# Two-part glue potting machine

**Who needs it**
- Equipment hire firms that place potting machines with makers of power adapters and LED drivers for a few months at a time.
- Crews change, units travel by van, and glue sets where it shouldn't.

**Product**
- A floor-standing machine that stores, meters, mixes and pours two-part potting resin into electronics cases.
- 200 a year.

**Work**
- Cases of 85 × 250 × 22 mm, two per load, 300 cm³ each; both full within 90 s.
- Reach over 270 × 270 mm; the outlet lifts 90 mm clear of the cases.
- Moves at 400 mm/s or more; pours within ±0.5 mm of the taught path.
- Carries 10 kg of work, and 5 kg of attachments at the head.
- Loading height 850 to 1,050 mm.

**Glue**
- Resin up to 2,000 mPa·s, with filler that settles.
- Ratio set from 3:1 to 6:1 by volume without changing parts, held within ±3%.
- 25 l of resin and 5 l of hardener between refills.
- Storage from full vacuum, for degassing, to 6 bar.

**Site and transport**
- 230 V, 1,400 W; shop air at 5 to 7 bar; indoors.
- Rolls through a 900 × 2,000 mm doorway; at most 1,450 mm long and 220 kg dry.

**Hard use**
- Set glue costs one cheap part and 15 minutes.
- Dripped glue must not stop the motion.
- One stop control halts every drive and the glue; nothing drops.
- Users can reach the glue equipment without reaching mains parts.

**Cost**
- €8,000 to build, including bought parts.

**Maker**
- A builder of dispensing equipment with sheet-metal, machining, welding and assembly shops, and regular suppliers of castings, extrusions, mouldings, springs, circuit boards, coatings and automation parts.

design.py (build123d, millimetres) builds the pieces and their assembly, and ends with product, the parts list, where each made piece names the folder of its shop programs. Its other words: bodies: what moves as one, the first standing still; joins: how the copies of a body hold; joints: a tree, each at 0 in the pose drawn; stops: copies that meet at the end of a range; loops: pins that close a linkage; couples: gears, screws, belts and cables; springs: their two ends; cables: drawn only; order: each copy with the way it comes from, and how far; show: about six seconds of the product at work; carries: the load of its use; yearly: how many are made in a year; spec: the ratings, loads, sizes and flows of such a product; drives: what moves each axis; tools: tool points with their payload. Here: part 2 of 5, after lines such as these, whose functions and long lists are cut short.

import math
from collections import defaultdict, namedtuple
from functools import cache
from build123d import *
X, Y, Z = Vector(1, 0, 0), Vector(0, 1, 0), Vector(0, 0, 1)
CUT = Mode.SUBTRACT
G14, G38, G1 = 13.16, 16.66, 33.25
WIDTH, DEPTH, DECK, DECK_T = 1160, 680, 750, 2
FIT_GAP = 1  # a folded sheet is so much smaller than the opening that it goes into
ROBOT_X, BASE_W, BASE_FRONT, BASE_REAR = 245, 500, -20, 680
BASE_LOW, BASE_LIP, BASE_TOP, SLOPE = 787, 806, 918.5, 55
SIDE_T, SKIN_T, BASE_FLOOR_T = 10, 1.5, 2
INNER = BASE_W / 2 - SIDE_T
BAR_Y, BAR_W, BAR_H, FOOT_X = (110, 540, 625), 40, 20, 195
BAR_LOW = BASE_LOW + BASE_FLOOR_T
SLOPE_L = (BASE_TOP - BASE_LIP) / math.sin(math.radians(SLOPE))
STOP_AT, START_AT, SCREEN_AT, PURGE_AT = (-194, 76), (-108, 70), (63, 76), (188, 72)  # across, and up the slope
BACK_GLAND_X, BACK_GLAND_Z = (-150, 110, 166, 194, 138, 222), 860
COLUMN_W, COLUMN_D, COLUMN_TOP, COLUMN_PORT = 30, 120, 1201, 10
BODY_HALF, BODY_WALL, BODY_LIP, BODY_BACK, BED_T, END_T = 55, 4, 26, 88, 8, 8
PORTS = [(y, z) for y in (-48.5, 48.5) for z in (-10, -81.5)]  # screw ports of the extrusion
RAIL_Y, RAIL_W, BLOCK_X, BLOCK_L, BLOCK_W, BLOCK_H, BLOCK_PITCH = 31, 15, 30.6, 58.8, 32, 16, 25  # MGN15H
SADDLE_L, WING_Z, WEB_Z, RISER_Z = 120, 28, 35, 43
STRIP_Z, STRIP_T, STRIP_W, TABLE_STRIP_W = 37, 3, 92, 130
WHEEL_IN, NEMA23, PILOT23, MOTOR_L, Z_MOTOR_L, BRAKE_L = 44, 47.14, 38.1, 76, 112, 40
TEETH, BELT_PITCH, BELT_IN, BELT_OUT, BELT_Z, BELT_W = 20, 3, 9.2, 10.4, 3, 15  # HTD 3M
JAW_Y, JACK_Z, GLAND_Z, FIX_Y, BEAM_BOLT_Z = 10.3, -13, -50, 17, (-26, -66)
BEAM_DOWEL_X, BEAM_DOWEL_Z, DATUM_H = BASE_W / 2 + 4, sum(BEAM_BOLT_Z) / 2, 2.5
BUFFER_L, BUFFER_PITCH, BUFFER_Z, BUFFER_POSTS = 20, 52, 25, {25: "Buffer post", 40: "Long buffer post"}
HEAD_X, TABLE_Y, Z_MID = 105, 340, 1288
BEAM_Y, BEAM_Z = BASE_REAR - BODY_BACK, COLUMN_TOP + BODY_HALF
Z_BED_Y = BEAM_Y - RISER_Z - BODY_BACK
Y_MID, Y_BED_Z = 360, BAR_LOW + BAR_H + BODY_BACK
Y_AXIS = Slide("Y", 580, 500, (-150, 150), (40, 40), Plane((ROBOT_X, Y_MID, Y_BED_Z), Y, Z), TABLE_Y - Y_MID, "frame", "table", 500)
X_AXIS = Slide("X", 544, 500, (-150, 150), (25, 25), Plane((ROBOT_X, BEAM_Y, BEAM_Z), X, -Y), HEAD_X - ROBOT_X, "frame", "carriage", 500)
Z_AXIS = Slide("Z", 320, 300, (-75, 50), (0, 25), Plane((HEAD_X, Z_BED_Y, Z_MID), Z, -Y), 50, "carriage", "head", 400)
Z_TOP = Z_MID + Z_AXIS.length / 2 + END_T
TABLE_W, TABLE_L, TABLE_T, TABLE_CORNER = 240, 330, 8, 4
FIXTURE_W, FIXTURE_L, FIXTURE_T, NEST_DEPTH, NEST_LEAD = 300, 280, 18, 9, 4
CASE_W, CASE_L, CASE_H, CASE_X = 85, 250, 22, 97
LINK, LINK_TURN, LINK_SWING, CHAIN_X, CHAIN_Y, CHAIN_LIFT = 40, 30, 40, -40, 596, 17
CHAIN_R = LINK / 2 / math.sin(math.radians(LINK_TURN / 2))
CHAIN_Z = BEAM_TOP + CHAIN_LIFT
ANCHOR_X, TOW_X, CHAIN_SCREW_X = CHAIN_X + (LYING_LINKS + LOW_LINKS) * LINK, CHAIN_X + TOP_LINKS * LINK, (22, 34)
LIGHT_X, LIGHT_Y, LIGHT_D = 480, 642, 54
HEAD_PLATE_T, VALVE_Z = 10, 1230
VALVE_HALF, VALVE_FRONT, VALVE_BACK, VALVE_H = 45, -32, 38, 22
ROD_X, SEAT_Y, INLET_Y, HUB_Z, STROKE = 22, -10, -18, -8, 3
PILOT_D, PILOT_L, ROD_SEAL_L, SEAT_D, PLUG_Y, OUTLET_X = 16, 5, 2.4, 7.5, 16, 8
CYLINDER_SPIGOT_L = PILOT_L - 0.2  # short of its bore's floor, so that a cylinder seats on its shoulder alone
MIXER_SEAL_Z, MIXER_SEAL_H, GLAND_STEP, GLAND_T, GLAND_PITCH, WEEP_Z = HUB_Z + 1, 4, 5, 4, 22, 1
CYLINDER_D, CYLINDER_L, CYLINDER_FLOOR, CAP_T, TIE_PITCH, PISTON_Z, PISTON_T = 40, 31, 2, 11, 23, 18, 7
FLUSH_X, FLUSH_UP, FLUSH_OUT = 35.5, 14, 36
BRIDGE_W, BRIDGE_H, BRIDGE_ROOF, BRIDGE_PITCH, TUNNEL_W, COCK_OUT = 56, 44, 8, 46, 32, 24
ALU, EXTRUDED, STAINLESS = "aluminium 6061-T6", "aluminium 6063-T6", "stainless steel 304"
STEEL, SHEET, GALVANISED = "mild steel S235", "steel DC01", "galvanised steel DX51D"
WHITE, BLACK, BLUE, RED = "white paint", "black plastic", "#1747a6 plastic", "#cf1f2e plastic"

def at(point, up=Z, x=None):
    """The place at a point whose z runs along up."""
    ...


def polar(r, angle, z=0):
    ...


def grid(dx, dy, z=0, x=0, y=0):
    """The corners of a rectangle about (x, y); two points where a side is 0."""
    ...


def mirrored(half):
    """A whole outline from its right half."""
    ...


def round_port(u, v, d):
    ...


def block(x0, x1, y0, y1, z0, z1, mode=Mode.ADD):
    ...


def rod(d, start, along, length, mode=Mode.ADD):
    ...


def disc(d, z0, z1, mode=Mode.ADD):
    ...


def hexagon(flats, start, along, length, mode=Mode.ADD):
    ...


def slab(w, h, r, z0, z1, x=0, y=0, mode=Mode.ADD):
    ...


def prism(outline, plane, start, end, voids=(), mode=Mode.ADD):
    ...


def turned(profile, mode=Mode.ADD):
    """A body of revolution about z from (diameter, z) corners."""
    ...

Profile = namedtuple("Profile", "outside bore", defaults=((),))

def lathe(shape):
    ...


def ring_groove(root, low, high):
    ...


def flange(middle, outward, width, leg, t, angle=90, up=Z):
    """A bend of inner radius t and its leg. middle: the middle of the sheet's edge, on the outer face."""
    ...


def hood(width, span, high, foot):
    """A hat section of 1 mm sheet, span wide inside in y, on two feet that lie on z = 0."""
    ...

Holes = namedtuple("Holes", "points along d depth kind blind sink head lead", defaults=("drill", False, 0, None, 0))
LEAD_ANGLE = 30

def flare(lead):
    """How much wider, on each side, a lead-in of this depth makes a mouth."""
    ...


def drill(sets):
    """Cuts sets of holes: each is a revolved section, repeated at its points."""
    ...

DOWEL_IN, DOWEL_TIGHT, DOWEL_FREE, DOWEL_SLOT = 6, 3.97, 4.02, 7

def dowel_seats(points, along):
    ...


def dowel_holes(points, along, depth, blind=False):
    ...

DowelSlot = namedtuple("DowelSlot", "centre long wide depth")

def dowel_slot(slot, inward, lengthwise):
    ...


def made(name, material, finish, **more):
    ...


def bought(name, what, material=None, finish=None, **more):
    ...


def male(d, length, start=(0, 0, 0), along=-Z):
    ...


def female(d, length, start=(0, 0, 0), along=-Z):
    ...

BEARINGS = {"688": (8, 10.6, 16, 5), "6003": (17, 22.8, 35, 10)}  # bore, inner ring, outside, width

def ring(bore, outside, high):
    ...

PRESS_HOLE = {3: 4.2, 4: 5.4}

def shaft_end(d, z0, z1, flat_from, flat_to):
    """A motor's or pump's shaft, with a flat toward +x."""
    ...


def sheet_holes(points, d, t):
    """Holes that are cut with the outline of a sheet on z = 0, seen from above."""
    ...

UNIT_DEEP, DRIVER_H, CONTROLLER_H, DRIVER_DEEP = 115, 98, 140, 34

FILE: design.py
@bought("Hose tail", "hose tail G3/8 with swivel nut", STAINLESS, "stainless steel", threads=male(G38, 10))
def make_hose_tail():
    with BuildPart() as p:
        disc(G38, -10, 0)
        hexagon(22, (0, 0, 0), Z, 14)
        disc(16, 14, 30)
        disc(9, -10, 30, CUT)
    return p.part


# The glue's path bears GLUE_BAR: the switches trip at 16 bar, and the bypass valves are fully open at 20.
GLUE_BAR, BRANCH, RETURN_OUT = 20, Vector(16, 0, 26), 32
BRANCH_THREADS = male(G38, 10) + female(G38, 11, BRANCH, -X)


def pump_branch(front):
    """An angle body on a pump's port: the hose leaves along x, the return line along front."""
    disc(G38, -10, 0)
    hexagon(22, (0, 0, 0), Z, 12)
    block(-13, BRANCH.X, -13, 13, 12, 40)
    rod(12, Z * BRANCH.Z, front, RETURN_OUT)
    disc(11, -10, BRANCH.Z + 6, CUT)
    rod(G38, BRANCH, -X, 11, CUT)
    rod(10, BRANCH, -X, BRANCH.X, CUT)


@bought("Bypass valve", "angle overflow valve G3/8, 20 bar at any back pressure, with return tail", STAINLESS, "stainless steel", grams=260, threads=BRANCH_THREADS)
def make_bypass_valve():
    with BuildPart() as p:
        pump_branch(-Y)
        disc(24, 40, 66)
        hexagon(17, (0, 0, 66), Z, 8)
        rod(8, (0, -RETURN_OUT, BRANCH.Z), Y, 22, CUT)
    return p.part


@bought("Return tee", "angle tee G3/8 with return tail", STAINLESS, "stainless steel", grams=150, threads=BRANCH_THREADS)
def make_return_tee():
    with BuildPart() as p:
        pump_branch(Y)
        rod(8, Z * BRANCH.Z, Y, RETURN_OUT, CUT)
    return p.part


@bought("Pressure switch", "pressure switch G1/4 with flush diaphragm, 24 V, 16 bar", STAINLESS, "stainless steel", grams=80, threads=male(G14, 9))
def make_pressure_switch():
    with BuildPart() as p:
        disc(G14, -9, 0)
        hexagon(22, (0, 0, 0), Z, 10)
        disc(21, 10, 45)
    return p.part


# ---------------------------------------------------------------- robot base: x from the robot's middle, y and z as in the machine

CONSOLE = Plane((0, BASE_FRONT, BASE_LIP), X, Z.rotate(Axis.X, SLOPE))  # the panel's face: x across, y up the slope
CONSOLE_SCREWS = [(35, -15), (105, -15)]
COVER_SCREW_Y, BACK_SCREW_Z = (90, 320, 545), (BASE_LOW + 35, BASE_TOP - 20)
COLUMN_Y = BASE_REAR - COLUMN_D
COLUMN_SCREWS = [(COLUMN_Y + y, BASE_LOW + z) for y in (18, 78) for z in (40, 112)]
COLUMN_DOWELS = [(COLUMN_Y + 38, BASE_LOW + z) for z in (40, 112)]
COLUMN_WALL, COLUMN_DOWEL_FREE, COLUMN_DOWEL_SLOT = 8, 6.02, 9  # the inner wall, with room for dowels ISO 2338 6 x 16
BAR_END_PITCH = 20


def side_holes(s):
    out, mid = s * BASE_W / 2, s * (BASE_W - SIDE_T) / 2
    return {"bars": Holes([p for y in BAR_Y for p in grid(0, BAR_END_PITCH, BAR_LOW + BAR_H / 2, out, y)], X * -s, 5.5, SIDE_T, sink=11.2),
            "console": Holes([CONSOLE.from_local_coords((out, v, w)) for v, w in CONSOLE_SCREWS], X * -s, 3.4, SIDE_T),
            "column": Holes([(s * INNER, y, z) for y, z in COLUMN_SCREWS], X * s, 6.6, SIDE_T),
            "dowels": Holes([(out, y, z) for y, z in COLUMN_DOWELS], X * -s, 5.97, SIDE_T, "ream"),
            "cover": Holes([(mid, y, BASE_TOP) for y in COVER_SCREW_Y], -Z, 3, 8, "tap", True),
            "back": Holes([(mid, BASE_REAR, z) for z in BACK_SCREW_Z], -Y, 3, 8, "tap", True)}


def base_side(s, holes):
    crest = CONSOLE.from_local_coords((0, SLOPE_L, 0)).Y
    with BuildPart() as p:
        prism([(BASE_FRONT, BASE_LOW), (BASE_REAR, BASE_LOW), (BASE_REAR, BASE_TOP), (crest, BASE_TOP), (BASE_FRONT, BASE_LIP)],
              Plane.YZ, *sorted((s * INNER, s * BASE_W / 2)))
        drill(holes)
    return p.part


@made("Left base side", ALU, "#d4d5d6 paint")
def make_left_base_side():
    return base_side(-1, side_holes(-1))


@made("Right base side", ALU, "#d4d5d6 paint")
def make_right_base_side():
    return base_side(1, side_holes(1))


BAR_DOWEL = dowel_seats([(0, 0, BAR_H)], -Z)
BAR_HOLES = [*[Holes(grid(0, BAR_END_PITCH, BAR_H / 2, s * INNER), X * -s, 5, 12, "tap", True) for s in (-1, 1)],
             Holes(grid(2 * FIX_Y, 0, BAR_H), -Z, 5, BAR_H, "tap"), Holes(grid(2 * FOOT_X, 0, BAR_H), -Z, 8, BAR_H, "tap"), BAR_DOWEL]


@made("Base bar", ALU, "aluminium")
def make_base_bar():
    with BuildPart() as p:
        block(-INNER, INNER, -BAR_W / 2, BAR_W / 2, 0, BAR_H)
        drill(BAR_HOLES)
    return p.part


DRIVER_AT = {"Y": (148, 430), "X": (148, 330), "Z": (148, 230)}
CONTROLLER_AT, BOARD_AT, BOARD_W, BOARD_H, BOARD_T, SPACER_H = (-148, 260), (-148, 420), 100, 70, 1.6, 8
BOARD_HOLES = sheet_holes(grid(BOARD_W - 10, BOARD_H - 10), 3.2, BOARD_T)
BASE_FLOOR_HOLES = {"bars": sheet_holes([p for y in BAR_Y for p in grid(2 * FOOT_X, 0, y=y)], 9, BASE_FLOOR_T),
                    "units": Holes([p for c in DRIVER_AT.values() for p in grid(DRIVER_H + 14, 0, BASE_FLOOR_T, *c)]
                                   + grid(CONTROLLER_H + 14, 0, BASE_FLOOR_T, *CONTROLLER_AT), -Z, PRESS_HOLE[4], BASE_FLOOR_T),
                    "board": Holes(grid(BOARD_W - 10, BOARD_H - 10, BASE_FLOOR_T, *BOARD_AT), -Z, PRESS_HOLE[3], BASE_FLOOR_T)}


@made("Base floor", GALVANISED, "zinc steel")
def make_base_floor():
    with BuildPart() as p:
        slab(2 * INNER - 1, BASE_REAR - BASE_FRONT - 4, 2, 0, BASE_FLOOR_T, y=(BASE_FRONT + BASE_REAR) / 2)
        drill(BASE_FLOOR_HOLES)
    return p.part


@made("Output board", "FR4", "green plastic")
def make_output_board():
    with BuildPart() as p:
        block(-BOARD_W / 2, BOARD_W / 2, -BOARD_H / 2, BOARD_H / 2, 0, BOARD_T)
        drill([BOARD_HOLES])
    return p.part


@bought("Board spacer", "hexagon spacer M3 x 8, male and female", "brass C360", "brass", threads=male(3, 4) + female(3, 6, (0, 0, SPACER_H)))
def make_board_spacer():
    with BuildPart() as p:
        hexagon(5, (0, 0, 0), Z, SPACER_H)
        disc(3, -4, 0)
        disc(3, 2, SPACER_H, CUT)
    return p.part


@bought("Machine foot", "machine foot 48 x 37, M8 stud and M8 insert", "PA6", BLACK, threads=male(8, 16, along=Z) + female(8, 16, (0, 0, DECK - BASE_LOW), Z))
def make_machine_foot():
    low = DECK - BASE_LOW
    with BuildPart() as p:
        turned([(0, low + 17), (8, low + 17), (8, low), (48, low), (48, low + 16), (36, low + 22), (36, 0), (8, 0), (8, 16), (0, 16)])
    return p.part


# The console is drawn from behind: its face lies on z = 0, and x runs to the machine's left.
SCREEN_CUT = (170, 84)
CONSOLE_HALF = INNER - FIT_GAP / 2
CONSOLE_NUTS = [Holes([(s * CONSOLE_HALF, v, -w) for v, w in CONSOLE_SCREWS], X * -s, PRESS_HOLE[3], SKIN_T) for s in (-1, 1)]


@made("Console", SHEET, WHITE)
def make_console():
    half, start = CONSOLE_HALF - 2 * SKIN_T, 2 * SKIN_T * math.tan(math.radians(90 - SLOPE) / 2)
    with BuildPart() as p:
        block(-half, half, start, SLOPE_L, 0, SKIN_T)
        flange((0, start, 0), -Y, 2 * half, BASE_LIP - BASE_LOW - start, SKIN_T, 90 - SLOPE)
        for s in (-1, 1):
            flange((s * half, (10 + SLOPE_L) / 2, 0), X * s, SLOPE_L - 10, 20, SKIN_T)
            block(s * half, s * (half - 2), 8, 10, 0, SKIN_T, CUT)
        drill([sheet_holes([(-u, v) for u, v in (STOP_AT, START_AT, PURGE_AT)], 22.3, SKIN_T)] + CONSOLE_NUTS)
        slab(SCREEN_CUT[0] + 0.6, SCREEN_CUT[1] + 0.6, 1, 0, SKIN_T, -SCREEN_AT[0], SCREEN_AT[1] - 8, CUT)
    return p.part


COVER_HOLES = sheet_holes([((BASE_W - SIDE_T) / 2, y) for y in COVER_SCREW_Y], 3.4, SKIN_T)


@made("Top cover", STAINLESS, "stainless steel")
def make_top_cover():
    """Its tongue lies in the groove of the Y body."""
    front, rear, edge, tongue = Y_MID - Y_AXIS.length / 2, Y_MID + Y_AXIS.length / 2, BODY_HALF + 0.3, BODY_HALF - 1.2
    with BuildPart() as p:
        prism([(edge, front - 11), (BASE_W / 2 - 1.5, front - 11), (BASE_W / 2 - 1.5, BASE_REAR), (0.2, BASE_REAR), (0.2, rear + END_T + 0.5),
               (edge, rear + END_T + 0.5), (edge, rear - 1), (tongue, rear - 1), (tongue, front + 1), (edge, front + 1)], Plane.XY, 0, SKIN_T)
        drill([COVER_HOLES])
    return p.part


BACK_HOLES = {"sides": sheet_holes([p for z in BACK_SCREW_Z for p in grid(BASE_W - SIDE_T, 0, y=z - BASE_LOW)], 3.4, SKIN_T),
              "glands": sheet_holes([(-x, BACK_GLAND_Z - BASE_LOW) for x in BACK_GLAND_X], 16.4, SKIN_T)}


@made("Base back", SHEET, WHITE)
def make_base_back():
    high = BASE_TOP - BASE_LOW
    with BuildPart() as p:
        slab(BASE_W, high, 2, 0, SKIN_T, y=high / 2)
        drill(BACK_HOLES)
        with BuildSketch(), Locations((90, high / 2)), GridLocations(12, 0, 6, 1):
            SlotOverall(60, 5, rotation=90)
        extrude(amount=SKIN_T, mode=CUT)
    return p.part


STOP_BUTTON, START_BUTTON, PURGE_BUTTON = "emergency stop button 22 mm, 24 V, two break contacts", "green push button 22 mm, 24 V", "yellow push button 22 mm, 24 V"


def button(head):
    with BuildPart() as p:
        turned([(0, -40), (20, -40), (20, -12), (22, -12), (22, 0), *head])
    return p.part


@bought("Stop button", STOP_BUTTON, "PA6", "#d8404c plastic", threads=male(22, 12))
def make_stop_button():
    return button([(29, 0), (29, 6), (20, 8), (20, 13), (40, 13), (40, 22), (32, 26), (0, 27)])


@bought("Start button", START_BUTTON, "PA6", "#1f9a72 plastic", threads=male(22, 12))
def make_start_button():
    return button([(29, 0), (28, 7), (23, 7), (22, 10), (0, 10)])


@bought("Purge button", PURGE_BUTTON, "PA6", "#e2ab10 plastic", threads=male(22, 12))
def make_purge_button():
    return button([(29, 0), (29, 7), (27, 7), (26, 13), (0, 13)])


@bought("Button nut", "ring nut M22 x 1", "PA6", BLACK, threads=female(22, 6, along=Z))
def make_button_nut():
    return ring(22, 29, 6)


SCREEN = "touchscreen 6.2 inch, 24 V 6 W, with panel clips"


@bought("Screen case", SCREEN, "ABS", "#1f73c4 plastic", grams=380)
def make_screen_case():
    with BuildPart() as p:
        slab(184, 118, 3, 0, 4)
        slab(*SCREEN_CUT, 2, -18, 0, y=-8)
        block(-64, 64, -46, 46, 2, 4, CUT)
        for s in (-1, 1):
            block(s * SCREEN_CUT[0] / 2, s * (SCREEN_CUT[0] / 2 + 0.8), -28, 12, -5, -SKIN_T)
    return p.part


@bought("Screen glass", SCREEN, "glass", "#b9b8c6 plastic")
def make_screen_glass():
    with BuildPart() as p:
        block(-64, 64, -46, 46, 2, 3.5)
    return p.part


COLUMN_PORT_Y = [BEAM_Y - z for z in BEAM_BOLT_Z]
AIR_UNIT_AT, CLIP_Z = (BASE_W / 2 + COLUMN_W, 610, 1190), (1000, 1100)


def column_section(s):
    """Outline and voids in x and y, for the left (-1) or the right (1) column."""
    void = [(8, COLUMN_Y + 4), (26, COLUMN_Y + 4), (26, BASE_REAR - 4), (8, BASE_REAR - 4)]
    for y in reversed(COLUMN_PORT_Y):
        void += [(8, y + 9), (14, y + 7), (18, y + 3), (18, y - 3), (14, y - 7), (8, y - 9)]
    outline = [(0, COLUMN_Y + 1), (1, COLUMN_Y), (COLUMN_W - 1, COLUMN_Y), (COLUMN_W, COLUMN_Y + 1),
               (COLUMN_W, BASE_REAR - 1), (COLUMN_W - 1, BASE_REAR), (1, BASE_REAR), (0, BASE_REAR - 1)]
    loops = [[(s * (BASE_W / 2 + u), v) for u, v in loop[::s]] for loop in [outline, void] + [round_port(COLUMN_PORT, y, 6.8) for y in COLUMN_PORT_Y]]
    return loops[0], loops[1:]


def column_dowel(s):
    return dowel_seats([(s * BEAM_DOWEL_X, BEAM_Y - BEAM_DOWEL_Z, COLUMN_TOP)], -Z)


def column_slot(s):
    return DowelSlot(Vector(s * BASE_W / 2, *COLUMN_DOWELS[1]), COLUMN_DOWEL_SLOT, COLUMN_DOWEL_FREE, COLUMN_WALL)


def column_holes(s):
    inner = s * BASE_W / 2
    sets = [Holes([(inner, y, z) for y, z in COLUMN_SCREWS], X * s, 6, COLUMN_WALL, "tap"),
            Holes([(inner, *COLUMN_DOWELS[0])], X * s, COLUMN_DOWEL_FREE, COLUMN_WALL, "ream"),
            Holes([(inner + s * COLUMN_PORT, y, COLUMN_TOP) for y in COLUMN_PORT_Y], -Z, 8, 20, "tap", True), column_dowel(s)]
    if s > 0:
        x, y, z = AIR_UNIT_AT
        sets += [Holes(grid(0, 56, z, x, y), -X, 4, 4, "tap"), Holes([(inner + 13, COLUMN_Y, z) for z in CLIP_Z], Y, 4, 4, "tap")]
    return sets


def column(s):
    outline, voids = column_section(s)
    with BuildPart() as p:
        prism(outline, Plane.XY, BASE_LOW, COLUMN_TOP, voids)
        drill(column_holes(s))
        dowel_slot(column_slot(s), X * s, Z)
    return p.part


SATIN = "#e3e2df paint"


@made("Left column", EXTRUDED, SATIN)
def make_left_column():
    return column(-1)


@made("Right column", EXTRUDED, SATIN)
def make_right_column():
    return column(1)


@bought("Air unit", "filter regulator G1/4 with pressure switch and bracket", "aluminium A380", "#5d6773 paint", grams=260)
def make_air_unit():
    """It hangs on the face x = 0."""
    with BuildPart() as p:
        block(0, 2, -35, 35, -10, 10)
        block(2, 40, -20, 20, -20, 20)
        rod(28, (21, 0, 20), Z, 36)
        rod(32, (21, 0, -20), -Z, 55)
        rod(10, (21, 0, -75), -Z, 12)
        rod(30, (21, -20, -5), -Y, 4)
        rod(4.5, grid(0, 56), X, 2, CUT)
    return p.part


@bought("Cable clip", "stand-off cable clip 16", STAINLESS, "stainless steel")
def make_cable_clip():
    with BuildPart() as p:
        block(-13, 26, -6, 6, 0, 2)
        rod(20, (34, -6, 1), Y, 12)
        rod(17, (34, -6, 1), Y, 12, CUT)
        disc(4.5, 0, 2, CUT)
    return p.part


LIGHT, LIGHT_FOOT, LENS_H, COLLAR_H = "tower light 24 V 3 W, three tiers", 93, 38, 5


@bought("Light base", LIGHT, "ABS", "white plastic", grams=180, threads=male(20, 8))
def make_light_base():
    """Foot, the stem inside the lenses, the collars between them and the cap."""
    with BuildPart() as p:
        turned([(0, -8), (20, -8), (20, 0), (72, 0), (72, 26), (64, 38), (LIGHT_D, 42), (LIGHT_D, LIGHT_FOOT), (0, LIGHT_FOOT)])
        disc(20, LIGHT_FOOT, LIGHT_FOOT + 3 * (LENS_H + COLLAR_H))
        for k in (1, 2, 3):
            top = LIGHT_FOOT + k * (LENS_H + COLLAR_H)
            disc(LIGHT_D, top - COLLAR_H, top + (7 if k == 3 else 0))
    return p.part


@bought("Green lens", LIGHT, "PC", "#0f9447 plastic", grams=30)
def make_green_lens():
    return ring(20, LIGHT_D, LENS_H)


@bought("Amber lens", LIGHT, "PC", "#cf8412 plastic", grams=30)
def make_amber_lens():
    return ring(20, LIGHT_D, LENS_H)


@bought("Red lens", LIGHT, "PC", "#c0141f plastic", grams=30)
def make_red_lens():
    return ring(20, LIGHT_D, LENS_H)


# ---------------------------------------------------------------- linear axes


def wheel_x(a):
    return a.length / 2 - WHEEL_IN


def hard_stops(a):
    """Where the saddle meets its buffers: 17 to 20 past the controller's limits, and 5 on Z."""
    return [s * (a.length / 2 - post - BUFFER_L - SADDLE_L / 2) for s, post in zip((-1, 1), a.posts)]


def rail_screw_x(a):
    """Every second hole of the rail, counted from both ends."""
    return sorted({s * x for x in range(a.rail // 2 - 10, -1, -80) for s in (-1, 1)})


def sensor_x(a):
    """The flag breaks the beam 17 before the buffers, and stays in it from there on."""
    return hard_stops(a)[1] + FLAG_TIP - 17


def riser_y(strip):
    return strip / 2 + 9


def body_section(pad=0):
    """Outline and voids in y and z. pad: the stock that the extrusion has on its two rail seats and its datum rib."""
    out, inner, floor = BODY_HALF, BODY_HALF - BODY_WALL, BODY_WALL - BODY_BACK
    grooves = [p for z in (-9, BASE_TOP - Y_BED_Z) for p in ((out, z), (out - 1.5, z), (out - 1.5, z + 1.8), (out, z + 1.8))]
    seat = [(RAIL_Y + 8, 0), (RAIL_Y + 8, pad), (RAIL_Y - 8, pad), (RAIL_Y - 8, 0)] if pad else []
    rib = [(RAIL_DATUM + 3, 0), (RAIL_DATUM + 3, DATUM_H), (RAIL_DATUM - pad, DATUM_H), (RAIL_DATUM - pad, pad), *seat[2:]]
    wall = [(out - 1, -BODY_BACK), (out, 1 - BODY_BACK), *grooves, (out, BODY_LIP), (inner, BODY_LIP), (inner, 0)]
    outline = wall + rib + [(-y, z) for y, z in reversed(wall + seat)]
    box = mirrored([(inner - 10, floor), (inner, floor + 10), (inner, -BED_T - 10), (inner - 10, -BED_T)])
    return outline, [box] + [round_port(y, z, 4.2) for y, z in PORTS]


# The first rail lies against the bed's datum rib, and its blocks against the saddle's lip; the second is tightened as the saddle runs along it.
RAIL_DATUM, BLOCK_DATUM = RAIL_Y + RAIL_W / 2, RAIL_Y + BLOCK_W / 2
WINDOW, HATCH_PITCH, FLAG_TIP, LEAD_HOLE = 60, (50, 80), 42, 8
IDLER_SLOT, IDLER_SEAT, IDLER_SINK = (14, 6), (29, 21), 3
SOLENOID_AT = (133, -BODY_HALF, -37)


def fix_rows(a):
    """Where the Y body lies on the base bars, and the Z body on the risers of the X saddle."""
    return [y - Y_MID for y in BAR_Y[:2]] if a is Y_AXIS else [BEAM_Z + s * riser_y(STRIP_W) - Z_MID for s in (-1, 1)]


def body_dowels(a):
    """The round hole and the slot that take an axis's two dowels, and the way into them."""
    if a is X_AXIS:
        return *[Vector(s * BEAM_DOWEL_X, -BODY_HALF, BEAM_DOWEL_Z) for s in (-1, 1)], Y
    return *[Vector(x, 0, -BODY_BACK) for x in fix_rows(a)], Z


def body_holes(a):
    wheel, (dowel, _, inward) = wheel_x(a), body_dowels(a)
    sets = {"rails": Holes([(x, y, 0) for y in (-RAIL_Y, RAIL_Y) for x in rail_screw_x(a)] + grid(0, 8, x=sensor_x(a) + 11), -Z, 3, BED_T, "tap"),
            "motor": Holes(grid(NEMA23, NEMA23, x=wheel), -Z, 4, BED_T, "tap"),
            "lead": Holes([(sensor_x(a), 0, 0)], -Z, LEAD_HOLE, BED_T), "dowel": dowel_holes([dowel], inward, BODY_WALL),
            **{f"end {s}": Holes([(s * a.length / 2, y, z) for y, z in PORTS], X * -s, 5, 14, "tap", True) for s in (-1, 1)}}
    if a is X_AXIS:
        bolts = [(s * (BASE_W / 2 + COLUMN_PORT), z) for s in (-1, 1) for z in BEAM_BOLT_Z]
        sets["key"] = Holes([(x, BODY_HALF, z) for x, z in bolts], -Y, 14, BODY_WALL)
        sets["fix"] = Holes([(x, -BODY_HALF, z) for x, z in bolts], Y, 9, BODY_WALL)
        sets["chain"] = Holes([(ANCHOR_X + x - ROBOT_X, BODY_HALF, BEAM_Y - CHAIN_Y) for x in CHAIN_SCREW_X], -Y, 4, 10, "tap", True)
        sets["light"] = Holes([(LIGHT_X - ROBOT_X, BODY_HALF, BEAM_Y - LIGHT_Y)], -Y, 20, BODY_WALL, "tap")
    else:
        rows = fix_rows(a)
        sets["key"] = Holes([p for x in rows for p in grid(0, 2 * FIX_Y, 0, x)], -Z, 10, BED_T)
        sets["fix"] = Holes([p for x in rows for p in grid(0, 2 * FIX_Y, -BODY_BACK, x)], Z, 5.5, BODY_WALL)
    if a is not Y_AXIS:
        sets["hatch"] = Holes(grid(*HATCH_PITCH, -BODY_BACK, wheel), Z, 3, BODY_WALL, "tap")
    if a is Z_AXIS:
        x, y, z = SOLENOID_AT
        sets["solenoid"] = Holes([(x, y, z + k) for k in (-16, 16)], Y, 3, BODY_WALL, "tap")
    return sets


def axis_body(a):
    outline, voids = body_section()
    with BuildPart() as p:
        prism(outline, Plane.YZ, -a.length / 2, a.length / 2, voids)
        rod(PILOT23 + 0.1, (wheel_x(a), 0, 0), -Z, BED_T, CUT)  # NEMA 23 pilot
        slab(WINDOW, WINDOW, 6, -BODY_BACK, BODY_WALL - BODY_BACK, wheel_x(a), mode=CUT)
        for size, depth in ((IDLER_SEAT, IDLER_SINK), (IDLER_SLOT, BED_T)):
            with BuildSketch(), Locations((-wheel_x(a), 0)):
                SlotOverall(*size)
            extrude(amount=-depth, mode=CUT)
        with BuildSketch(at(*body_dowels(a)[1:])):
            SlotOverall(DOWEL_SLOT, DOWEL_FREE)
        extrude(amount=BODY_WALL, mode=CUT)
        drill(body_holes(a))
    return p.part


@made("Y body", EXTRUDED, "aluminium")
def make_y_body():
    return axis_body(Y_AXIS)


@made("X body", EXTRUDED, SATIN)
def make_x_body():
    return axis_body(X_AXIS)


@made("Z body", EXTRUDED, SATIN)
def make_z_body():
    return axis_body(Z_AXIS)


# End plates lie on the body's end: x across, y up from the rail bed, z outward.
STRIP_PITCH, SHELF = 72, 68
END_HOLES = {"ports": Holes([(y, z, END_T) for y, z in PORTS], -Z, 5.5, END_T, sink=11.2),
             "buffers": Holes(grid(BUFFER_PITCH, 0, END_T, y=BUFFER_Z), -Z, 4, END_T, "tap"),
             "strip": Holes(grid(STRIP_PITCH, 0, END_T / 2, y=STRIP_Z), -Y, 3, 8, "tap", True)}
IDLER_END_HOLES = {**END_HOLES, "jack": Holes([(0, JACK_Z, END_T)], -Z, 4.5, END_T)}
MOTOR_END_HOLES = {**END_HOLES, "socket": Holes([(0, GLAND_Z, END_T)], -Z, 16, END_T, "tap")}
TOP_PLATE_HOLES = {**MOTOR_END_HOLES, "barrel": Holes([(0, 8, END_T)], -Z, 10, END_T, "tap"),
                   "chain": Holes([(HEAD_X - TOW_X - x, Z_BED_Y - CHAIN_Y, END_T) for x in CHAIN_SCREW_X], -Z, 4, END_T, "tap")}


def end_plate(holes, shelf=0):
    with BuildPart() as p:
        slab(2 * BODY_HALF, STRIP_Z + BODY_BACK + shelf, 2, 0, END_T, y=(STRIP_Z - BODY_BACK - shelf) / 2)
        drill(holes)
    return p.part


@made("Idler end plate", ALU, "aluminium")
def make_idler_end_plate():
    return end_plate(IDLER_END_HOLES)


@made("Motor end plate", ALU, "aluminium")
def make_motor_end_plate():
    return end_plate(MOTOR_END_HOLES)


@made("Z top plate", ALU, "aluminium")
def make_z_top_plate():
    """Its shelf tows the cable chain."""
    return end_plate(TOP_PLATE_HOLES, SHELF)


def strip_section(a):
    """The beam's cover is fluted, that of the Z axis plain."""
    half = STRIP_W / 2
    flutes = [p for y in (30, 18, 6) for p in ((y + 2.5, STRIP_T), (y, STRIP_T - 0.5), (y - 2.5, STRIP_T)) if a is X_AXIS]
    return mirrored([(half, 0), (half, STRIP_T - 1), (half - 1, STRIP_T), *flutes])


def strip_holes(a, kind="drill"):
    return Holes(grid(a.length + END_T, STRIP_PITCH, STRIP_T), -Z, 3.4, STRIP_T, kind)


def strip(a):
    with BuildPart() as p:
        prism(strip_section(a), Plane.YZ, -a.length / 2 - END_T, a.length / 2 + END_T)
        drill([strip_holes(a)])
    return p.part


@made("X strip", EXTRUDED, SATIN)
def make_x_strip():
    return strip(X_AXIS)


@made("Z strip", EXTRUDED, SATIN)
def make_z_strip():
    return strip(Z_AXIS)


@made("Y strip", "aluminium 5052-H32", "aluminium")
def make_y_strip():
    half = Y_AXIS.length / 2 + END_T
    with BuildPart() as p:
        block(-half, half + 2, -TABLE_STRIP_W / 2, TABLE_STRIP_W / 2, 0, STRIP_T)
        flange((-half, 0, STRIP_T), -X, TABLE_STRIP_W, 11, STRIP_T, up=-Z)
        drill([strip_holes(Y_AXIS)])
    return p.part


SADDLE_HALF, TUNNEL_HALF, LOAD_PITCH = 50, 15, 90
CLAMP_SCREWS = [(-6, 4.5), (6, 4.5)]


def saddle_holes(strip_w):
    loads = grid(LOAD_PITCH, 2 * riser_y(strip_w), RISER_Z) + (grid(2 * FIX_Y, 2 * riser_y(strip_w), RISER_Z) if strip_w == STRIP_W else [])
    return {"blocks": Holes([p for c in grid(2 * BLOCK_X, 2 * RAIL_Y) for p in grid(BLOCK_PITCH, BLOCK_PITCH, WEB_Z, c.X, c.Y)], -Z, 3.4, WEB_Z - BLOCK_H, head=(6, 6.2)),
            "clamp": Holes([(x, y, WEB_Z) for x, y in CLAMP_SCREWS], -Z, 4.5, WEB_Z - WING_Z, head=(8, 4)),
            "load": Holes(loads, -Z, 5, RISER_Z - WING_Z, "tap"), "dowels": dowel_seats(grid(0, 2 * riser_y(strip_w), RISER_Z), -Z)}

def saddle(strip_w):
    """Its wings pass under the cover strip, and its risers stand up on both sides of it."""
    inner, outer = riser_y(strip_w) - 7, riser_y(strip_w) + 7
    with BuildPart() as p:
        prism(mirrored([(TUNNEL_HALF, WING_Z), (TUNNEL_HALF, BLOCK_H), (SADDLE_HALF, BLOCK_H), (SADDLE_HALF, WING_Z), (outer, WING_Z),
                        (outer, RISER_Z), (inner, RISER_Z), (inner, WEB_Z)]), Plane.YZ, -SADDLE_L / 2, SADDLE_L / 2)
        block(-SADDLE_L / 2, SADDLE_L / 2, BLOCK_DATUM, SADDLE_HALF, BLOCK_H - DATUM_H, BLOCK_H)
        drill(saddle_holes(strip_w))
    return p.part


@made("Saddle", ALU, "aluminium")
def make_saddle():
    return saddle(STRIP_W)


@made("Table saddle", ALU, "aluminium")
def make_table_saddle():
    return saddle(TABLE_STRIP_W)


CLAMP_L, CLAMP_BACK, CLAMP_LOW, CLAMP_STEP, JAW_T = 34, -1, 2, 18.5, 4
TOOTH_X, TOOTH_W, TOOTH_FLOOR = [BELT_PITCH * k for k in range(-5, 6)], 2, BELT_IN - 1.3
JAW_SCREWS = [(-12, 22.5), (12, 22.5)]
CLAMP_HOLES = [Holes([(x, JAW_Y, z) for x, z in JAW_SCREWS], -Y, 3.4, JAW_Y - CLAMP_BACK),
               Holes([(x, y, WING_Z) for x, y in CLAMP_SCREWS], -Z, 4, 11, "tap", True)]
JAW_HOLES = [Holes([(x, z, JAW_T) for x, z in JAW_SCREWS], -Z, 3, JAW_T, "tap")]
FLAG_HOLES = sheet_holes(JAW_SCREWS, 3.4, 1)


@made("Belt clamp", ALU, "aluminium")
def make_belt_clamp():
    with BuildPart() as p:
        prism([(CLAMP_BACK, CLAMP_LOW), (BELT_IN, CLAMP_LOW), (BELT_IN, CLAMP_STEP), (JAW_Y, CLAMP_STEP), (JAW_Y, WING_Z), (CLAMP_BACK, WING_Z)], Plane.YZ, -CLAMP_L / 2, CLAMP_L / 2)
        with BuildSketch(Plane.XZ.offset(-JAW_Y)), Locations(*[(x, CLAMP_STEP / 2) for x in TOOTH_X]):  # grooves for the HTD 3M teeth
            SlotCenterToCenter(CLAMP_STEP, TOOTH_W, rotation=90)
        extrude(amount=JAW_Y - TOOTH_FLOOR, mode=CUT)
        drill(CLAMP_HOLES)
    return p.part


@made("Belt jaw", STAINLESS, "stainless steel")
def make_belt_jaw():
    with BuildPart() as p:
        slab(CLAMP_L, 25, 1.5, 0, JAW_T, y=15)
        drill(JAW_HOLES)
    return p.part


@made("Home flag", STAINLESS, "stainless steel")
def make_home_flag():
    with BuildPart() as p:
        prism([(-CLAMP_L / 2, 17), (12, 17), (12, 8), (FLAG_TIP, 8), (FLAG_TIP, 15), (CLAMP_L / 2, 15), (CLAMP_L / 2, 27.5), (-CLAMP_L / 2, 27.5)], Plane.XY, 0, 1)
        drill([FLAG_HOLES])
    return p.part


TENSION_HOLES = [Holes([(0, 0, 0)], -Z, 5, 10, "tap"), Holes([(-22, 0, -5)], X, 4, 14, "tap", True)]


@made("Tension block", STEEL, "zinc steel")
def make_tension_block():
    with BuildPart() as p:
        block(-22, 8, -10, 10, -10, 0)
        drill(TENSION_HOLES)
    return p.part


HATCH_HOLES = sheet_holes(grid(*HATCH_PITCH), 3.4, 1)
HOOD_H = BED_T + Z_MOTOR_L + BRAKE_L - BODY_BACK + 3


@made("Motor hatch", SHEET, WHITE)
def make_motor_hatch():
    with BuildPart() as p:
        slab(70, 94, 3, 0, 1)
        drill([HATCH_HOLES])
    return p.part


@made("Brake hood", SHEET, "black paint")
def make_brake_hood():
    with BuildPart() as p:
        hood(70, WINDOW, HOOD_H, 15)
        drill([HATCH_HOLES])
    return p.part


GUIDE = "miniature linear guide MGN15H"


def rail_outline(play=0):
    half = RAIL_W / 2 + play
    return mirrored([(half, 0), (half, 5.5 + play), (half - 1, 6 + play), (half - 1, 8 - play), (half, 8.5 - play), (half, 10 + play)])


def rail(length):
    with BuildPart() as p:
        prism(rail_outline(), Plane.YZ, -length / 2, length / 2)
        drill([Holes([(x, 0, 10) for x in range(10 - length // 2, length // 2, 40)], -Z, 3.5, 10, head=(6, 4.5))])
    return p.part


@bought("Guide rail", GUIDE, "bearing steel 100Cr6", "steel")
def make_guide_rail():
    return rail(X_AXIS.rail)


@bought("Z guide rail", GUIDE, "bearing steel 100Cr6", "steel")
def make_z_guide_rail():
    return rail(Z_AXIS.rail)


@bought("Guide block", GUIDE, "bearing steel 100Cr6", "steel", grams=92, threads=female(3, 4, grid(BLOCK_PITCH, BLOCK_PITCH, BLOCK_H)))
def make_guide_block():
    with BuildPart() as p:
        block(-21.7, 21.7, -BLOCK_W / 2, BLOCK_W / 2, 4, BLOCK_H)
        block(-BLOCK_L / 2, BLOCK_L / 2, -15.5, 15.5, 4, BLOCK_H - 0.5)  # end caps and wipers
        prism(rail_outline(0.02), Plane.YZ, -BLOCK_L, BLOCK_L, mode=CUT)
        rod(3, grid(BLOCK_PITCH, BLOCK_PITCH, BLOCK_H), -Z, 4, CUT)
    return p.part


@bought("Buffer", "polyurethane buffer 15 x 20, 90 Shore A, with M4 stud", "TPU", "black rubber", threads=male(4, 7))
def make_buffer():
    with BuildPart() as p:
        turned([(0, -7), (4, -7), (4, 0), (15, 0), (15, BUFFER_L), (0, BUFFER_L)])
    return p.part


def buffer_post(length):
    with BuildPart() as p:
        hexagon(10, (0, 0, 0), Z, length)
        disc(4, -7, 0)
        disc(4, length - 9, length, CUT)
    return p.part


@bought("Buffer post", "hexagon spacer M4 x 25, male and female", ALU, "aluminium", threads=male(4, 7) + female(4, 9, (0, 0, min(BUFFER_POSTS))))
def make_buffer_post():
    return buffer_post(min(BUFFER_POSTS))


@bought("Long buffer post", "hexagon spacer M4 x 40, male and female", ALU, "aluminium", threads=male(4, 7) + female(4, 9, (0, 0, max(BUFFER_POSTS))))
def make_long_buffer_post():
    return buffer_post(max(BUFFER_POSTS))


PLUG_IN, PLUG_L, PLUG_BEND = 7, 27, 13


@bought("Axis socket", "keyed panel socket M16, 9 poles, 5 A, with lead and plug to the motor", "zinc", "chrome", grams=20, threads=male(16, END_T + PLUG_IN, along=Z))
def make_axis_socket():
    """It screws into the end plate from inside."""
    with BuildPart() as p:
        hexagon(19, (0, 0, 0), -Z, 3)
        disc(16, 0, END_T + PLUG_IN)
    return p.part


def axis_plug(back):
    turned([(0, PLUG_IN), (16, PLUG_IN), (16, 0), (21, 0), (21, 9), *back])


@bought("Axis plug", "keyed cable plug M16, 9 poles, 5 A, with union ring and cord grip", "PA6", BLACK, grams=20, threads=female(16, PLUG_IN, along=Z))
def make_axis_plug():
    with BuildPart() as p:
        axis_plug([(18, 10), (18, PLUG_L - 6), (12, PLUG_L), (0, PLUG_L)])
    return p.part


@bought("Angled axis plug", "keyed angled cable plug M16, 9 poles, 5 A, with union ring and cord grip", "PA6", BLACK, grams=20, threads=female(16, PLUG_IN, along=Z))
def make_angled_axis_plug():
    with BuildPart() as p:
        axis_plug([(18, 10), (18, PLUG_BEND + 6), (0, PLUG_BEND + 6)])
        rod(11, (0, 0, PLUG_BEND), -X, PLUG_L)
    return p.part


STEPPER, BRAKED = "stepper motor NEMA 23, 57 x 76, 2 N m, 4 A", "stepper motor NEMA 23, 57 x 112, 3 N m, 1.5 N m at 400 rpm, 4.2 A, with 24 V power-off brake of 2 N m"
SOCKET_Z = GLAND_Z + BED_T


def stepper(brake):
    """The flange lies on z = 0, the case below it."""
    length = Z_MOTOR_L if brake else MOTOR_L
    with BuildPart() as p:
        slab(57, 57, 5, -5, 0)
        block(-28.5, 28.5, -19, 19, -length, -5)
        block(-19, 19, -28.5, 28.5, -length, -5)
        disc(PILOT23, 0, 1.6)
        block(28.5, 29.5, -8, 8, SOCKET_Z - 5, SOCKET_Z + 5)  # keyed socket
        if brake:
            disc(52, -length - BRAKE_L, -length)
        disc(8.05, -60, 1.6, CUT)
        rod(5, grid(NEMA23, NEMA23), -Z, 5, CUT)
    return p.part


@bought("Stepper case", STEPPER, STEEL, "black paint", grams=1050)
def make_stepper_case():
    return stepper(False)


@bought("Braked stepper case", BRAKED, STEEL, "black paint", grams=2000)
def make_braked_stepper_case():
    return stepper(True)


@bought("Stepper rotor", STEPPER, STEEL, "steel")
def make_stepper_rotor():
    return shaft_end(8, -60, 25, 2, 25)


@bought("Braked stepper rotor", BRAKED, STEEL, "steel")
def make_braked_stepper_rotor():
    return shaft_end(8, -60, 25, 2, 25)


PULLEY_SET_Z = -2.2
FLANGED = [(24, BELT_Z - 1.5), (24, BELT_Z - 0.5), (2 * BELT_IN, BELT_Z - 0.5), (2 * BELT_IN, BELT_Z + BELT_W + 0.5), (24, BELT_Z + BELT_W + 0.5), (24, BELT_Z + BELT_W + 1.5)]


@bought("Pulley", "timing pulley HTD 3M, 20 teeth, bore 8", ALU, "aluminium", threads=female(4, 5, (9, 0, PULLEY_SET_Z), -X))
def make_pulley():
    with BuildPart() as p:
        turned([(8, -6), (18, -6), (18, FLANGED[0][1]), *FLANGED, (8, FLANGED[-1][1])])
        rod(1.9, [polar(BELT_IN - 0.3, k * 360 / TEETH, BELT_Z - 0.5) for k in range(TEETH)], Z, BELT_W + 1, CUT)
        rod(4, (0, 0, PULLEY_SET_Z), X, 9, CUT)
    return p.part


@bought("Idler", "flanged idler pulley for a 15 mm belt", ALU, "aluminium")
def make_idler():
    seat = BEARINGS["688"][2] - 0.01  # N7
    with BuildPart() as p:
        turned([(seat, FLANGED[0][1]), *FLANGED, (seat, FLANGED[-1][1]), (seat, 12), (14.2, 12), (14.2, 9), (seat, 9)])
    return p.part


@bought("Idler spacer", "spacer ring 8 x 10.4 x 3", STEEL, "steel")
def make_idler_spacer():
    return ring(8.1, 10.4, 3)


AXLE_TOP = 17.1
IDLER_AXLE = Profile([(19.4, -IDLER_SINK), (20, 0.3 - IDLER_SINK), (20, 1), (10.4, 1), (10.4, 4), (7.98, 4), (7.98, AXLE_TOP - 0.3), (7.6, AXLE_TOP)],
                     [(5.2, -IDLER_SINK), (5.2, AXLE_TOP)])


@made("Idler axle", "steel C45", "blackened steel")
def make_idler_axle():
    """Its foot stands on the bed on both sides of the slot and takes the belt's moment; the screw through it only clamps."""
    with BuildPart() as p:
        lathe(IDLER_AXLE)
    return p.part


def belt(a):
    """The back and cords."""
    with BuildPart() as p:
        with BuildSketch(Plane.XY.offset(BELT_Z)):
            SlotCenterToCenter(2 * wheel_x(a), 2 * BELT_OUT)
            SlotCenterToCenter(2 * wheel_x(a), 2 * BELT_IN, mode=CUT)
        extrude(amount=BELT_W)
    return p.part


def belt_name(a):
    return f"steel-corded timing belt HTD {round((4 * wheel_x(a)) / BELT_PITCH + TEETH) * BELT_PITCH}-3M-15"


@bought("Y belt", belt_name(Y_AXIS), "TPU", "black rubber")
def make_y_belt():
    return belt(Y_AXIS)


@bought("X belt", belt_name(X_AXIS), "TPU", "black rubber")
def make_x_belt():
    return belt(X_AXIS)


@bought("Z belt", belt_name(Z_AXIS), "TPU", "black rubber")
def make_z_belt():
    return belt(Z_AXIS)


@bought("Lead grommet", "slit sleeve grommet 8 x 8", "rubber", "black rubber")
def make_lead_grommet():
    return ring(3, LEAD_HOLE + 0.4, BED_T)


FORK_T, FORK_W, FORK_GAP = 6, 13.4, 6  # the fork stands between the teeth of the belt's two strands


@bought("Home sensor", "fork light barrier 24 V, 13.4 wide, slot 6", "PBT-GF30", BLACK)
def make_home_sensor():
    with BuildPart() as p:
        block(-FORK_T / 2, FORK_T / 2, -FORK_W / 2, FORK_W / 2, 0, 16)
        block(-FORK_T / 2, FORK_T / 2, -FORK_GAP / 2, FORK_GAP / 2, 6, 16, CUT)
        block(-FORK_T / 2, 15, -FORK_W / 2, FORK_W / 2, 0, 3)
        rod(3.2, grid(0, 8, x=11), Z, 3, CUT)
    return p.part


# ---------------------------------------------------------------- table and work

NEST_SCREWS, NEST_DOWELS = (2 * CASE_X, 200), (2 * CASE_X, 0)
TABLE_HOLES = {"saddle": Holes(grid(2 * riser_y(TABLE_STRIP_W), LOAD_PITCH, TABLE_T), -Z, 5.5, TABLE_T, sink=11.2),
               "fixture": Holes(grid(*NEST_SCREWS, TABLE_T), -Z, 5, TABLE_T, "tap"),
               "stops": Holes(grid(180, 0, TABLE_T, y=-FIXTURE_L / 2 - 12), -Z, 8, TABLE_T, "tap"),
               "saddle dowels": dowel_holes([(-riser_y(TABLE_STRIP_W), 0, TABLE_T)], -Z, TABLE_T),
               "dowels": Holes(grid(*NEST_DOWELS, TABLE_T), -Z, 5.97, TABLE_T, "ream")}
TABLE_SLOT = DowelSlot(Vector(riser_y(TABLE_STRIP_W), 0, TABLE_T), DOWEL_SLOT, DOWEL_FREE, TABLE_T)
NEST_W, NEST_L, NEST_Z = CASE_W + 0.4, CASE_L + 0.4, FIXTURE_T - NEST_DEPTH
FIXTURE_HOLES = {"table": Holes(grid(*NEST_SCREWS, NEST_Z), -Z, 5.5, NEST_Z, sink=11.2), "dowels": Holes(grid(*NEST_DOWELS, NEST_Z), -Z, 6.1, NEST_Z)}


@made("Table", ALU, "aluminium")
def make_table():
    with BuildPart() as p:
        slab(TABLE_W, TABLE_L, TABLE_CORNER, 0, TABLE_T)
        drill(TABLE_HOLES)
        dowel_slot(TABLE_SLOT, -Z, X)
    return p.part


@made("Fixture", "phenolic laminate", "#d0672f plastic")
def make_fixture():
    with BuildPart() as p:
        slab(FIXTURE_W, FIXTURE_L, 3, 0, FIXTURE_T)
        for s in (-1, 1):
            slab(NEST_W, NEST_L, 6, NEST_Z, FIXTURE_T, s * CASE_X, mode=CUT)
            with BuildSketch(at((s * CASE_X, 0, FIXTURE_T))):
                offset(RectangleRounded(NEST_W, NEST_L, 6), flare(NEST_LEAD))
            extrude(amount=-NEST_LEAD, taper=LEAD_ANGLE, mode=CUT)
        drill(FIXTURE_HOLES)
    return p.part


WORK = "power supply being potted"


@bought("Work case", WORK, "ABS", BLACK, prop=True)
def make_work_case():
    with BuildPart() as p:
        slab(CASE_W, CASE_L, 6, 0, CASE_H)
        slab(CASE_W - 14, CASE_L - 14, 2, 3, CASE_H, mode=CUT)
    return p.part


@bought("Work potting", WORK, "acrylic", "#9aa182 plastic", prop=True)
def make_work_potting():
    with BuildPart() as p:
        slab(CASE_W - 14, CASE_L - 14, 2, 3, CASE_H - 1)
    return p.part


# ---------------------------------------------------------------- cable chain

CHAIN = "cable chain 20 x 30, pitch 40"


def chain_eyes(x, to):
    """The outer cheeks, with their eyes at x."""
    for y in (-20, 17.5):
        rod(25, (x, y, 0), Y, 2.5)
        block(x, to, y, y + 2.5, -12.5, 12.5)
    rod(6.3, (x, -20, 0), Y, 40, CUT)


def chain_pins(x, to):
    """The inner cheeks, with their pins at x."""
    for s in (-1, 1):
        rod(25, (x, s * 15, 0), Y * s, 2.3)
        block(x, to, s * 15, s * 17.3, -12.5, 12.5)
        rod(6, (x, s * 15, 0), Y * s, 5)


@bought("Chain link", CHAIN, "PA6", BLACK)
def make_chain_link():
    with BuildPart() as p:
        chain_eyes(0, LINK / 2)
        chain_pins(LINK, LINK / 2)
        block(13.5, LINK - 13.5, -20, 20, -12.5, 12.5)
        block(0, LINK, -15, 15, -10, 10, CUT)
    return p.part


def chain_end(cheeks, drop):
    with BuildPart() as p:
        cheeks(0, 20)
        block(15, 40, -20, 20, -drop, 12.5)
        block(15, 40, -15, 15, 4 - drop, 12.5, CUT)
        rod(4.5, [(x, 0, -drop) for x in CHAIN_SCREW_X], Z, 4, CUT)
    return p.part


TOW_DROP = CHAIN_Z + 2 * CHAIN_R - Z_TOP


@bought("Chain anchor", CHAIN, "PA6", BLACK)
def make_chain_anchor():
    return chain_end(chain_pins, CHAIN_LIFT)


@bought("Chain tow", CHAIN, "PA6", BLACK)
def make_chain_tow():
    return chain_end(chain_eyes, TOW_DROP)


# ---------------------------------------------------------------- mixing head

HEAD_UP = Z_MID + Z_AXIS.now - VALVE_Z  # the saddle's middle above the valve rods
VALVE_SCREWS, PLATE_DOWELS = (68, 24), 72
HEAD_PLATE_W, HEAD_PLATE_LOW, HEAD_PLATE_TOP = 2 * riser_y(STRIP_W) + 14, -VALVE_H, HEAD_UP + SADDLE_L / 2
HEAD_PLATE_HOLES = {"saddle": Holes(grid(2 * riser_y(STRIP_W), LOAD_PITCH, HEAD_PLATE_T, y=HEAD_UP), -Z, 5.5, HEAD_PLATE_T),
                    "dowels": dowel_holes(grid(2 * riser_y(STRIP_W), 0, HEAD_PLATE_T, y=HEAD_UP) + grid(PLATE_DOWELS, 0, HEAD_PLATE_T), -Z, HEAD_PLATE_T),
                    "valve": Holes(grid(*VALVE_SCREWS), Z, 5.5, HEAD_PLATE_T, sink=11.2)}
BRIDGE_DOWELS = (BRIDGE_W + TUNNEL_W) / 2
VALVE_DOWELS = [dowel_seats(grid(PLATE_DOWELS, 0, y=VALVE_BACK), -Y), dowel_seats(grid(BRIDGE_DOWELS, 0, VALVE_H), -Z)]


@made("Head plate", ALU, "aluminium")
def make_head_plate():
    with BuildPart() as p:
        slab(HEAD_PLATE_W, HEAD_PLATE_TOP - HEAD_PLATE_LOW, 4, 0, HEAD_PLATE_T, y=(HEAD_PLATE_TOP + HEAD_PLATE_LOW) / 2)
        drill(HEAD_PLATE_HOLES)
    return p.part


def valve_holes():
    def rods(y):
        return grid(2 * ROD_X, 0, y=y)

    sets = [Holes(rods(VALVE_FRONT), Y, PILOT_D, PILOT_L, "bore", True, lead=0.6),  # the cylinders' spigots
            Holes(rods(VALVE_FRONT + PILOT_L), Y, 5.2, 7),
            Holes(rods(VALVE_FRONT + PILOT_L), Y, 8, ROD_SEAL_L, "bore", True, lead=0.4),  # rod seals
            Holes(rods(VALVE_BACK), -Y, 14, VALVE_BACK - PLUG_Y, "flat", True),
            Holes(rods(PLUG_Y), -Y, 11.8, PLUG_Y - SEAT_Y, "flat", True), Holes(rods(PLUG_Y), -Y, G14, 12, "tap"),  # outlet chambers and their plugs
            Holes(rods(SEAT_Y), -Y, SEAT_D, SEAT_Y - INLET_Y + 3.5, "flat", True),  # seats and inlet chambers
            Holes([(p.X, VALVE_FRONT, p.Y) for s in (-1, 1) for p in grid(TIE_PITCH, TIE_PITCH, x=s * ROD_X)], Y, 3, 10, "tap", True),
            Holes([(p.X, VALVE_BACK, p.Y) for p in grid(*VALVE_SCREWS)], -Y, 5, 12, "tap", True), *VALVE_DOWELS,
            Holes([(0, 0, VALVE_H)], -Z, 8.5, VALVE_H - HUB_Z),
            Holes([(0, 0, VALVE_H)], -Z, 14, VALVE_H - GLAND_STEP, "bore", True, lead=0.6),  # gland and seal of the mixer shaft
            Holes([(0, 0, GLAND_STEP)], -Z, 10, GLAND_STEP - MIXER_SEAL_Z, "bore", True, lead=1.2),
            Holes(grid(0, GLAND_PITCH, VALVE_H), -Z, 3, 10, "tap", True), Holes([(0, VALVE_FRONT, WEEP_Z)], Y, 3.3, -VALVE_FRONT - 4),
            Holes(grid(BRIDGE_PITCH, BRIDGE_PITCH, VALVE_H), -Z, 4, 8, "tap", True),
            Holes(grid(2 * FLUSH_X, 0, VALVE_H), -Z, 5, 6, "tap", True), Holes(grid(2 * FLUSH_X, 0, VALVE_H), -Z, 2.5, VALVE_H, blind=True),
            Holes([(0, 0, -VALVE_H)], Z, 28.5, VALVE_H + HUB_Z, "flat", True), Holes([(0, 0, -VALVE_H)], Z, 30, 11, "tap"),  # mixer nut
            Holes(grid(2 * OUTLET_X, 0, HUB_Z), Z, 3.5, 1 - HUB_Z, blind=True)]  # A and B stay apart as far as the mixer's hub
    for s in (-1, 1):
        inlet, cross = [(s * VALVE_HALF, INLET_Y, 0)], [(s * VALVE_HALF, 0, 0)]
        sets += [Holes(inlet, X * -s, G14, 11, "tap", True), Holes(inlet, X * -s, 6, VALVE_HALF - ROD_X, blind=True),
                 Holes(cross, X * -s, 5, 7, "tap", True), Holes(cross, X * -s, 3.3, VALVE_HALF - OUTLET_X, blind=True)]
    return sets


@made("Valve body", ALU, "aluminium", threads=female(30, 11, (0, 0, -VALVE_H), Z))
def make_valve_body():
    with BuildPart() as p:
        slab(2 * VALVE_HALF, VALVE_BACK - VALVE_FRONT, 2, -VALVE_H, VALVE_H, y=(VALVE_BACK + VALVE_FRONT) / 2)
        drill(valve_holes())
    return p.part


# Suck-back valves: air pushes each poppet off its seat toward the outlet, and the spring draws it back. In closing, the two rods
# leave the glue by STROKE and pull 0.12 ml back up the nozzle. At GLUE_BAR the glue lifts a poppet with 49 N, against the spring's 84 N.
CYLINDER = Profile([(PILOT_D - 1, -CYLINDER_SPIGOT_L), (PILOT_D - 0.03, 0.5 - CYLINDER_SPIGOT_L), (PILOT_D - 0.03, 0), (CYLINDER_D - 1, 0), (CYLINDER_D, 0.5),
                    (CYLINDER_D, CYLINDER_L - 0.5), (CYLINDER_D - 1, CYLINDER_L)],
                   [(5.1, -CYLINDER_SPIGOT_L), (5.1, CYLINDER_FLOOR), (15, CYLINDER_FLOOR), (15, PISTON_Z - STROKE), (25, PISTON_Z - STROKE), (25, CYLINDER_L - 1.2), (25.8, CYLINDER_L)])
CYLINDER_HOLES = [Holes(grid(TIE_PITCH, TIE_PITCH, CYLINDER_L), -Z, 3.4, CYLINDER_L), Holes([(0, -CYLINDER_D / 2, CYLINDER_FLOOR + 2)], Y, 2.5, 13)]  # ties and vent
AIR_PORT = (0, CYLINDER_D / 2 - 1, 5)
CAP = Profile([(24.3, -5), (24.9, -4.7), (24.9, 0), (CYLINDER_D, 0), (CYLINDER_D, CAP_T - 1), (CYLINDER_D - 2, CAP_T)],
              [(15, -5), (15, 7), (0, 7), (0, CAP_T - 1.5), (8, CAP_T - 1.5), (8, CAP_T)])
CAP_GROOVE, CAP_HOLES = (21.6, -3.9, -1.1), Holes(grid(TIE_PITCH, TIE_PITCH, CAP_T), -Z, 3.4, CAP_T)
CAP_PORT = [Holes([Vector(AIR_PORT) + Y], -Y, 8.5, 1, "flat", True), Holes([AIR_PORT], -Y, 5, 6, "tap", True), Holes([AIR_PORT], -Y, 2.5, 12.5)]
PISTON, PISTON_GROOVE = Profile([(24.3, 0), (24.9, 0.3), (24.9, PISTON_T - 0.3), (24.3, PISTON_T)], [(4.1, 0), (4.1, PISTON_T)]), (21.6, 2.1, 4.9)
POPPET_NOSE, POPPET_L, POPPET_SLOT = 6, 13, 1.5
POPPET = Profile([(POPPET_NOSE, 0), (9, 1.5), (9, POPPET_L - 0.5), (8, POPPET_L)])
POPPET_HOLE = Holes([(0, 0, 0)], Z, 4, 7.6, "tap", True, head=(4.2, 2))
ROD_L = PISTON_Z + SEAT_Y - VALVE_FRONT - (SEAT_D - POPPET_NOSE) / 2  # from the piston to the poppet
ROD_THREADS = (5, 7)  # for the poppet, and for the piston's nut
VALVE_ROD = Profile([(3, -ROD_L - 6.5), (4, -ROD_L - 6), (4, -ROD_L), (4.5, -ROD_L), (5, 0.5 - ROD_L), (5, -0.6), (4.7, 0), (4, 0), (4, 11.5), (3, 12)])


@made("Valve cylinder", ALU, "aluminium")
def make_valve_cylinder():
    with BuildPart() as p:
        lathe(CYLINDER)
        drill(CYLINDER_HOLES)
    return p.part


def valve_cap():
    with BuildPart() as p:
        lathe(CAP)
        ring_groove(*CAP_GROOVE)
        drill([CAP_HOLES, *CAP_PORT])
    return p.part


@made("Valve cap A", ALU, "#a5d9b8 paint", folder="valve_cap")
def make_valve_cap_a():
    return valve_cap()


@made("Valve cap B", ALU, "#1b2430 paint", folder="valve_cap")
def make_valve_cap_b():
    return valve_cap()


@made("Valve piston", "brass C360", "brass")
def make_valve_piston():
    with BuildPart() as p:
        lathe(PISTON)
        ring_groove(*PISTON_GROOVE)
    return p.part


@made("Valve rod", "stainless steel 303", "stainless steel",
      threads=male(4, ROD_THREADS[0], Z * VALVE_ROD.outside[0][1], Z) + male(4, ROD_THREADS[1], Z * VALVE_ROD.outside[-1][1]))
def make_valve_rod():
    with BuildPart() as p:
        lathe(VALVE_ROD)
    return p.part


@made("Valve poppet", "stainless steel 303", "stainless steel", threads=female(4, 5.6, (0, 0, 2), Z))
def make_valve_poppet():
    with BuildPart() as p:
        lathe(POPPET)
        drill([POPPET_HOLE])
        block(-POPPET_SLOT / 2, POPPET_SLOT / 2, -5, 5, POPPET_L - POPPET_SLOT, POPPET_L, CUT)  # a screwdriver holds it while the piston's nut is tightened
    return p.part


@bought("Chamber plug", "hexagon socket plug DIN 906 G1/4", STAINLESS, "stainless steel", threads=male(G14, 10))
def make_chamber_plug():
    with BuildPart() as p:
        disc(G14, -10, 0)
        hexagon(7, (0, 0, 0), -Z, 5, CUT)
    return p.part


SPRING_WIRE, SPRING_D, SPRING_COILS, SPRING_FREE, SPRING_FITTED = 1.8, 14, 3.5, 21, PISTON_Z - CYLINDER_FLOOR


@made("Valve spring", "spring steel", "steel")
def make_valve_spring():
    return ring(SPRING_D - 2 * SPRING_WIRE, SPRING_D, SPRING_FITTED)


BRIDGE_HOLES = {"valve": Holes(grid(BRIDGE_PITCH, BRIDGE_PITCH, BRIDGE_H), -Z, 4.5, BRIDGE_H),
                "motor": Holes(grid(0, 36, BRIDGE_H), -Z, 4.5, BRIDGE_ROOF), "dowels": dowel_holes(grid(BRIDGE_DOWELS, 0), Z, 5, True)}
BRIDGE_PILOT = Holes([(0, 0, BRIDGE_H - BRIDGE_ROOF)], Z, 22, BRIDGE_ROOF, "ream")


@made("Motor bridge", ALU, "aluminium")
def make_motor_bridge():
    with BuildPart() as p:
        slab(BRIDGE_W, BRIDGE_W, 3, 0, BRIDGE_H)
        block(-TUNNEL_W / 2, TUNNEL_W / 2, -BRIDGE_W, BRIDGE_W, 0, BRIDGE_H - BRIDGE_ROOF, CUT)
        drill([*BRIDGE_HOLES.values(), BRIDGE_PILOT])
    return p.part


MIXER_MOTOR, MIXER = "brushless motor 57 with driver, speed input and alarm output, 24 V 60 W, 3000 rpm", "disposable dynamic mixing tube 13 x 150"
